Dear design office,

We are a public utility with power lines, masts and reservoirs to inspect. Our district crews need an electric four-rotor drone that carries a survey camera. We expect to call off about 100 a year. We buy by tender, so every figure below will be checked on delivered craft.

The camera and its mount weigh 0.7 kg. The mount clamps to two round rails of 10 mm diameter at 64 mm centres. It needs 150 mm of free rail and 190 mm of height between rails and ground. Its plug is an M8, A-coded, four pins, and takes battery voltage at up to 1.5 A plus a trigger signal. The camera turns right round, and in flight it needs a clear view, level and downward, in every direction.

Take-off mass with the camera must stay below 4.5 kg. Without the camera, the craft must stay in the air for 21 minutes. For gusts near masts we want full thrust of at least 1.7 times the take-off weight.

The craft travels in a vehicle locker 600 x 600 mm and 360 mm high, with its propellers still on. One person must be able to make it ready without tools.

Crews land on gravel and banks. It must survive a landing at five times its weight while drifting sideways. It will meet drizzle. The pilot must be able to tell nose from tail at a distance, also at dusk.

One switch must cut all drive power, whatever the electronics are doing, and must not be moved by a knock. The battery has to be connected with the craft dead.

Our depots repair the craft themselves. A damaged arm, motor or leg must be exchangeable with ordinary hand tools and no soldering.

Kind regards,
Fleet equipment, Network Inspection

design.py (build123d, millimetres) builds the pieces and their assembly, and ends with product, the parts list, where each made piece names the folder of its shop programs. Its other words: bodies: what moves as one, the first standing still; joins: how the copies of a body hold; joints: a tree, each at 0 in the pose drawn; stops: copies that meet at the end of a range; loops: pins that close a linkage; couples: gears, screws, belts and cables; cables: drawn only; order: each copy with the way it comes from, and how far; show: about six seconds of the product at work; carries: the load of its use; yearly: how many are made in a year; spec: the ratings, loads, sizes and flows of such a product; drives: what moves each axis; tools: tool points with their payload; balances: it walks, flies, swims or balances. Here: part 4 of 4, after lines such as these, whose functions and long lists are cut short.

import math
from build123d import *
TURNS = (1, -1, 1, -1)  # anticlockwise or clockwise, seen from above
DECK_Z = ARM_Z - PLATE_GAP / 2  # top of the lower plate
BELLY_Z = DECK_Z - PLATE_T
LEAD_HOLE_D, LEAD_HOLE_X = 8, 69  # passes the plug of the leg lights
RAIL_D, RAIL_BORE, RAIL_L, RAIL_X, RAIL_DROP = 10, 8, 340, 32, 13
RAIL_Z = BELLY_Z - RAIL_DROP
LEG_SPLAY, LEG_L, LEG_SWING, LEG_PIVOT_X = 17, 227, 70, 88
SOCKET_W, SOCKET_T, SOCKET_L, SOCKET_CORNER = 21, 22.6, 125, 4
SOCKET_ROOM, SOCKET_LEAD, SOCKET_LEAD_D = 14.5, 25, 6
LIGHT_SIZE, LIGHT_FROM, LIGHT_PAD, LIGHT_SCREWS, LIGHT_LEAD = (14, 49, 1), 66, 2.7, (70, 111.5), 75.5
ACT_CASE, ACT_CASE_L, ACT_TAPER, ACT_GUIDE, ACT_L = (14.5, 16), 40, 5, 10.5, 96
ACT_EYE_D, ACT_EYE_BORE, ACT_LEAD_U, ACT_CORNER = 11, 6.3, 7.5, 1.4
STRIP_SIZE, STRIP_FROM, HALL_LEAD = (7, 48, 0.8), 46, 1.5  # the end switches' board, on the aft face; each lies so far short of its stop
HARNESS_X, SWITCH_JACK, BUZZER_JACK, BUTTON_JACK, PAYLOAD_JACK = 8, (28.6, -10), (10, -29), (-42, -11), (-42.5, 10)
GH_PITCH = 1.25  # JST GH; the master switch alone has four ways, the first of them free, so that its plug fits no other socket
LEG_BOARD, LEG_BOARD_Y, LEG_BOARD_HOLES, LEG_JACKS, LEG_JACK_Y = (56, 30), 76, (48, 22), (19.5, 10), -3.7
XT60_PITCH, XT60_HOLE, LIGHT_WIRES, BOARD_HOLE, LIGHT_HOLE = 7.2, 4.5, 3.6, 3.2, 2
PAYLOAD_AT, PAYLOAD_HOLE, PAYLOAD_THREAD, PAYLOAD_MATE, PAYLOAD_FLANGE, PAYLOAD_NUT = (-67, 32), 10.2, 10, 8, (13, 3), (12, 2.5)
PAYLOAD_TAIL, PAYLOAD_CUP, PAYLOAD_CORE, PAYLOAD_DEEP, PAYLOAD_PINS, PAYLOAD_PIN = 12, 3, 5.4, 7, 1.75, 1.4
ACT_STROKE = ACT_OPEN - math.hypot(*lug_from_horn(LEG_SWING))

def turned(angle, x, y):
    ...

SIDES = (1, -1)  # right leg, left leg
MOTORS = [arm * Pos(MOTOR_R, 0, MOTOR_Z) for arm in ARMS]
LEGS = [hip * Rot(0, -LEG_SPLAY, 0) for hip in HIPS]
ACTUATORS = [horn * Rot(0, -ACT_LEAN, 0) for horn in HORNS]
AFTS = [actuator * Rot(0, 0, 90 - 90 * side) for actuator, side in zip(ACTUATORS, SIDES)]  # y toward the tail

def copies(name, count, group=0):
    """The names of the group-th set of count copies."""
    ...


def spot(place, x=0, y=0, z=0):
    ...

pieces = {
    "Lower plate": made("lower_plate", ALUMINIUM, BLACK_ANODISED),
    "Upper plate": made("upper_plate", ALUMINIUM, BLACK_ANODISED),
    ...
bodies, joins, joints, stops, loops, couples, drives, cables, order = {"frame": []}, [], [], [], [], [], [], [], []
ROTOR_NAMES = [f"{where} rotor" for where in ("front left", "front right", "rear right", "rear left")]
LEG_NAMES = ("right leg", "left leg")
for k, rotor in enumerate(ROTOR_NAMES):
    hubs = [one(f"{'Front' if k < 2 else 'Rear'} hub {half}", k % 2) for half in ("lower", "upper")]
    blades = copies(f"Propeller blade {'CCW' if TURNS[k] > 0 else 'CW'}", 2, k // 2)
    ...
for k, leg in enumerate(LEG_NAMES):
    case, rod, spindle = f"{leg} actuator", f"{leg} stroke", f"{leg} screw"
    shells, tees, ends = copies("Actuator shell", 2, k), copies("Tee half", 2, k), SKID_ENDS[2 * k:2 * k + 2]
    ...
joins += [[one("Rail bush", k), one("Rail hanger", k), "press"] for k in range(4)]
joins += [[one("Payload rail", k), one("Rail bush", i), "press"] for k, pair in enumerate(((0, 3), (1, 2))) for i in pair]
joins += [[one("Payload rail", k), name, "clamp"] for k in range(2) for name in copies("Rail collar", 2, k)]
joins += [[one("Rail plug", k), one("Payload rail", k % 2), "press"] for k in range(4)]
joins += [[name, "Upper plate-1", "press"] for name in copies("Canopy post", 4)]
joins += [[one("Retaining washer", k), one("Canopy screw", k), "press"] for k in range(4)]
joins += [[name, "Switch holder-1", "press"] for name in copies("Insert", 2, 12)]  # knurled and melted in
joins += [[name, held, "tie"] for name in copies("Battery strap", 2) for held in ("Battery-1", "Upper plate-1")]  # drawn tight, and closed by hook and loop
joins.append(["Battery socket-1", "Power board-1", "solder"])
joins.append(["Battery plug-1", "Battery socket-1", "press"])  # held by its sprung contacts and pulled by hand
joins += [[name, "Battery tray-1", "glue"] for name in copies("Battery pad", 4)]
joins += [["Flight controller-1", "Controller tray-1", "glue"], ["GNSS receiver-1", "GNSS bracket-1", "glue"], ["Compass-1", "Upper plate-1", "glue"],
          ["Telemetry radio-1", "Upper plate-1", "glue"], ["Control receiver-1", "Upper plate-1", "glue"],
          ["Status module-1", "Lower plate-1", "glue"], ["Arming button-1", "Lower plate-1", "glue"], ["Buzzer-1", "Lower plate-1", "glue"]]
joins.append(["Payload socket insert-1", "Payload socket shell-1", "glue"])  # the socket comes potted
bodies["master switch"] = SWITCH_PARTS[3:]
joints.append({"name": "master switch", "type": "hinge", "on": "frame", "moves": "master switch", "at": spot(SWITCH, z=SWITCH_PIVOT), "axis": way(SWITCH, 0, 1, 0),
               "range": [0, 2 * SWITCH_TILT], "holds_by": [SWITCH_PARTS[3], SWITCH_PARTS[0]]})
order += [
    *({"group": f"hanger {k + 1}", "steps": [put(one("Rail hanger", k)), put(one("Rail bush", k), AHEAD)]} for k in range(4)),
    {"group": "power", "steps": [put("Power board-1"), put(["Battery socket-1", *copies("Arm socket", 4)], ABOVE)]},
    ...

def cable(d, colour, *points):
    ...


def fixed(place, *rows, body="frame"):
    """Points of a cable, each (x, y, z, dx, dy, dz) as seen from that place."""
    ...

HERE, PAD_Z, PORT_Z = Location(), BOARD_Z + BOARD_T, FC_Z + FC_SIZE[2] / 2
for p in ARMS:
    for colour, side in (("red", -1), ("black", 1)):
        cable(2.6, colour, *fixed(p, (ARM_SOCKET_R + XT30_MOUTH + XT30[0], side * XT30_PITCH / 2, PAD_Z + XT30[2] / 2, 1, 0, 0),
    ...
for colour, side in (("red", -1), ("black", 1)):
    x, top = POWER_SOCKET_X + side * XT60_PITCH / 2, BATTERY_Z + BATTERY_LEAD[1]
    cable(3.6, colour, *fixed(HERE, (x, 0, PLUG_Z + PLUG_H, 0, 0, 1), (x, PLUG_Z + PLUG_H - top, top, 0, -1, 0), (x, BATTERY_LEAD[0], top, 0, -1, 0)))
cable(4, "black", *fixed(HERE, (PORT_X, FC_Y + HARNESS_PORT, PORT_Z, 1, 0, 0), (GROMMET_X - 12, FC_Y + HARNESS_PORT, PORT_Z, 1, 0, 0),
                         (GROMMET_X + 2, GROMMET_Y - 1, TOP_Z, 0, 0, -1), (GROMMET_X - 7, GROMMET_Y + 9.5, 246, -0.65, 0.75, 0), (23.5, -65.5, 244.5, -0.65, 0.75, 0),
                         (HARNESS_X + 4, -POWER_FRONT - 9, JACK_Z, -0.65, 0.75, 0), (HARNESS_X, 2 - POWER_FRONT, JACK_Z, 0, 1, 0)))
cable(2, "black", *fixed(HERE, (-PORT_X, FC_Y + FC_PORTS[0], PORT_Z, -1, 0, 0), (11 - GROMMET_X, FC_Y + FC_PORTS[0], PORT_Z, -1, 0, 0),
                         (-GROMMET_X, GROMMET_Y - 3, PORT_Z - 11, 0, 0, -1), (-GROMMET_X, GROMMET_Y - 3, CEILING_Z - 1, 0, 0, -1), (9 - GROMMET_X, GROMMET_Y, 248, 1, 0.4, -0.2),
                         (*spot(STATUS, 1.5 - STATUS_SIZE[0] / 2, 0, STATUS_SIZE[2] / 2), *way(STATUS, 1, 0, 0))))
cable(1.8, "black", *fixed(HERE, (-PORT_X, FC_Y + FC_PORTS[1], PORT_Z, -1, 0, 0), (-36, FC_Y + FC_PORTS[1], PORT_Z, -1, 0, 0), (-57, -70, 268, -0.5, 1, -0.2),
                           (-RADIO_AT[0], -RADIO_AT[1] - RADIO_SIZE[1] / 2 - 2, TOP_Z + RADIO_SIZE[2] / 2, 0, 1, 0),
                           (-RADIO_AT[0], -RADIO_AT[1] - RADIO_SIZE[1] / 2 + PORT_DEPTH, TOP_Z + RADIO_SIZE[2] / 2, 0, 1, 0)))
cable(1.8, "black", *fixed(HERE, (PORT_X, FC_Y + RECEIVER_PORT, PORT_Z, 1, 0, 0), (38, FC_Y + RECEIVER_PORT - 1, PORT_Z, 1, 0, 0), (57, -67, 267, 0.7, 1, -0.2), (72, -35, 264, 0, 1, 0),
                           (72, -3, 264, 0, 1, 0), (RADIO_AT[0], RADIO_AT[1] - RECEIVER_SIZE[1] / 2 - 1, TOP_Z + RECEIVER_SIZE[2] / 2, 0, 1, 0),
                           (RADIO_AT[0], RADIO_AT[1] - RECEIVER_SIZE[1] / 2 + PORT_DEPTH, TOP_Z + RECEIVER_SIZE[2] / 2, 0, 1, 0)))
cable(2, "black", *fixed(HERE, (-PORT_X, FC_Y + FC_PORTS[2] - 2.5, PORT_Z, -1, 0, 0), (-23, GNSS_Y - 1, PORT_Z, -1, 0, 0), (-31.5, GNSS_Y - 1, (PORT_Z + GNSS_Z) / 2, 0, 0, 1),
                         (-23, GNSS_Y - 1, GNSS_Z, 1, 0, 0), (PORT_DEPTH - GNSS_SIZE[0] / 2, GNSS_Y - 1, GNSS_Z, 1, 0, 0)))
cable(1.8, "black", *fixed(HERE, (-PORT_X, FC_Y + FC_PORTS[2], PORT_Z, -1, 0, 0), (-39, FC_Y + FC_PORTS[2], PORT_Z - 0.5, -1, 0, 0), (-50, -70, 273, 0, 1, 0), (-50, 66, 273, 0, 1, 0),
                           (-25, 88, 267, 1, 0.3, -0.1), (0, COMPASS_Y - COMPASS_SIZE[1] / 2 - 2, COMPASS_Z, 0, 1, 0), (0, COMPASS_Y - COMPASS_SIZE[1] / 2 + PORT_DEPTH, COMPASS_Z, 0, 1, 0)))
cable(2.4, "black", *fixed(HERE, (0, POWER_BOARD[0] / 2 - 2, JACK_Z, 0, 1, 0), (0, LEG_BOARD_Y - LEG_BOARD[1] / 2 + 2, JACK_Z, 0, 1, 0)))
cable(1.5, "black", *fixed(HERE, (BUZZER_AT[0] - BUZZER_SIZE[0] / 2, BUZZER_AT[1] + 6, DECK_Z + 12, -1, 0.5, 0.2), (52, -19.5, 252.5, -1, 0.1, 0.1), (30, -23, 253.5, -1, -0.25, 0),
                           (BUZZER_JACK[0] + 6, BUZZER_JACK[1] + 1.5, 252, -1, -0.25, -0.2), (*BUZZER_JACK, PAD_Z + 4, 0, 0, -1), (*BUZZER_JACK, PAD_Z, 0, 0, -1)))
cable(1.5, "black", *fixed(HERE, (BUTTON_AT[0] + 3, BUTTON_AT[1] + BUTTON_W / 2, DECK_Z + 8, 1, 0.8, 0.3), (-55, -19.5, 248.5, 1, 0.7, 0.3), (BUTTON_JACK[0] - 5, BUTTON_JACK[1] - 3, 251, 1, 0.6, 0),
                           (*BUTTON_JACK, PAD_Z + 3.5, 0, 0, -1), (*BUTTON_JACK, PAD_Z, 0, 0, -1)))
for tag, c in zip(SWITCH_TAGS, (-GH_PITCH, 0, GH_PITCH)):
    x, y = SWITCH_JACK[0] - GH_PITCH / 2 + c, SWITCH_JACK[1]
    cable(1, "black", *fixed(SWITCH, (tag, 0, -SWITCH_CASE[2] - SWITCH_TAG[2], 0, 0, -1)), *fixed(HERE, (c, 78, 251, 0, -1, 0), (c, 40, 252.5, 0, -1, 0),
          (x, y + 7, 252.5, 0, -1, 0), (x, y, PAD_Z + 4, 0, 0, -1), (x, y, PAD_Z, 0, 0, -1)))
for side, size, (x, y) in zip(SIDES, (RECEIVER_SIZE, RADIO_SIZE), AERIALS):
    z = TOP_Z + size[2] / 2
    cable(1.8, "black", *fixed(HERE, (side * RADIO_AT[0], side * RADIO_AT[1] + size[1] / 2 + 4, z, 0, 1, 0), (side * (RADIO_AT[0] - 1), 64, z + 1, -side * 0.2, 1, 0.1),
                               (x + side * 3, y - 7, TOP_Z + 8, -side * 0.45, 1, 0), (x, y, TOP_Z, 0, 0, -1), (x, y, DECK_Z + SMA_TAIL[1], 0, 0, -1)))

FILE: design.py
for k, (colour, pin) in enumerate((("black", 45), ("black", 45), ("white", 315), ("red", 225), ("red", 225))):  # in the order of the plug's ways
    (x, y), c = (at + off for at, off in zip(PAYLOAD_AT, turned(pin, PAYLOAD_PINS, 0))), (k - 2) * GH_PITCH
    cable(1, colour, *fixed(HERE, (x, y, BELLY_Z + PAYLOAD_TAIL + PAYLOAD_CUP, 0, 0, 1), (x + 3, y - 4, 254, 0.6, -0.8, 0), (-56, 20.5, 254 + c, 0.7, -0.7, 0),
                            (PAYLOAD_JACK[0] + c - 4, PAYLOAD_JACK[1] + 3, 252 + c / 2, 0.7, -0.55, -0.4), (PAYLOAD_JACK[0] + c, PAYLOAD_JACK[1], PAD_Z + 4, 0, 0, -1), (PAYLOAD_JACK[0] + c, PAYLOAD_JACK[1], PAD_Z, 0, 0, -1)))


def leg_run(side, x, c, z):
    """From a socket of the leg board, over the rear arm's leads, to between the leg's cheeks."""
    y = LEG_BOARD_Y + LEG_JACK_Y
    return [(side * x + c, y, PAD_Z, 0, 0, 1), (side * x + c, y - 7, PAD_Z + 7, 0, -1, 0), (side * x + c, 53, PAD_Z + 8, 0, -1, 0.15),
            (side * (23 + x / 3) + c, 23 + x / 3 + side * c, 254, side, -0.9, 0), (side * 58, 9 + side * c, z, side, -0.3, -0.1)]


# Both actuator sockets face the same way: ways 1 and 2, toward +x, take the motor's pair, and ways 3 to 5 the Hall switches' lead.
# Two of its cores cross: way 3 (ground) goes to way 2 of the end switch board, way 4 (signal) to way 1, and way 5 (3.3 V) to way 3.
for k, (leg, side) in enumerate(zip(LEG_NAMES, SIDES)):
    for colour, c in (("red", 0.55), ("black", -0.55)):  # the two cores of each pair
        wire, fork = side * math.copysign(LIGHT_WIRES / 2, c), (side * c, 0, 6 - LIGHT_LEAD, 0, 0, -1)
        cable(1, colour, *fixed(HERE, *leg_run(side, LEG_JACKS[0] + side * 1.5 * GH_PITCH, c, 253), (side * 76, side * c, 253, side, 0, 0.3), (side * 86, side * c, 264, side, 0, 0)),  # a loop of slack
              *fixed(ACTUATORS[k], (-ACT_CASE[0] / 2 - 1, c, -ACT_LEAD_U, 1, 0, 0), (-1, c, -ACT_LEAD_U, 1, 0, 0), body=f"{leg} actuator"))
        cable(1, colour, *fixed(HERE, *leg_run(side, LEG_JACKS[1], c, 250.5), (side * (LEAD_HOLE_X - 2), 5 + side * c, 247.5, side * 0.6, -0.7, -0.5),
                                (side * LEAD_HOLE_X, side * c, DECK_Z + 2, 0, 0, -1), (side * LEAD_HOLE_X, side * c, BELLY_Z - 3, 0, 0, -1),
                                (side * (LEAD_HOLE_X - 4), side * c, 210, 0, 0, -1), (side * (LEAD_HOLE_X + 5), side * c, 199, side, 0, 0)),  # a loop of slack
              *fixed(LEGS[k], (-SOCKET_W / 2 - 1, c, -SOCKET_LEAD, 1, 0, 0), (-6, c, -SOCKET_LEAD, 1, 0, 0), (0, c, -SOCKET_LEAD - 6, 0, 0, -1), fork,
                     (wire, -side * 6, -LIGHT_LEAD, 0, -side, 0), (wire, -side * (SOCKET_T / 2 + LIGHT_PAD), -LIGHT_LEAD, 0, -side, 0), body=leg))
        cable(1, colour, *fixed(LEGS[k], fork, (-wire, side * 6, -LIGHT_LEAD, 0, side, 0), (-wire, side * (SOCKET_T / 2 + LIGHT_PAD), -LIGHT_LEAD, 0, side, 0), body=leg))
    cable(1.6, "black", *fixed(HERE, *leg_run(side, LEG_JACKS[0] - side * GH_PITCH, 0, 254.8), (side * 76, 7, 253.5, side, 0, 0.3), (side * 89, 8, 263, side, 0, 0)),  # a loop of slack
          *fixed(AFTS[k], (-side * 9, 9.5, -11, side * 0.6, 0, -1), (0, 9.5, -36, 0, 0, -1), (0, ACT_GUIDE / 2 + STRIP_SIZE[2] + 1.5, -STRIP_FROM - 1, 0, -0.2, -1), body=f"{leg} actuator"))


product = {
    "name": "Quadcopter UAV",
    "yearly": 100,
    "pieces": pieces, "bodies": bodies, "joins": joins, "joints": joints, "stops": stops, "loops": loops, "couples": couples,
    "drives": drives, "cables": cables, "order": order,
    "balances": True,
    "carries": [{"on": copies("Payload rail", 2), "newtons": 7}],
    "tools": [{"on": "Payload rail-1", "at": [RAIL_X, 0, RAIL_Z], "payload_kg": 0.7}],
    "show": [{"light": True, "seconds": 0.5},
             *({"move": {**{rotor: 360 * laps * turn for rotor, turn in zip(ROTOR_NAMES, TURNS)}, **{f"{leg} stroke": stroke for leg in LEG_NAMES}}, "seconds": seconds, "steady": True}
               for laps, stroke, seconds in ((2, 0, 1), (6, round(ACT_STROKE, 2), 2), (8, round(ACT_STROKE, 2), 1), (12, 0, 2)))],
    "spec": {"grams": 3300, "volts": 22.2, "watts": 400, "run_hours": 0.35,
             "loads": [{"on": "Motor base-2", "newtons": 20, "way": [0, 0, 1], "at": spot(MOTORS[1])},  # one rotor's full thrust
                       {"on": "Skid-1", "newtons": 104, "way": [0.3, 0, 1], "at": spot(LEGS[0], z=-LEG_L)}]},  # a landing at 5 g, with drift
}
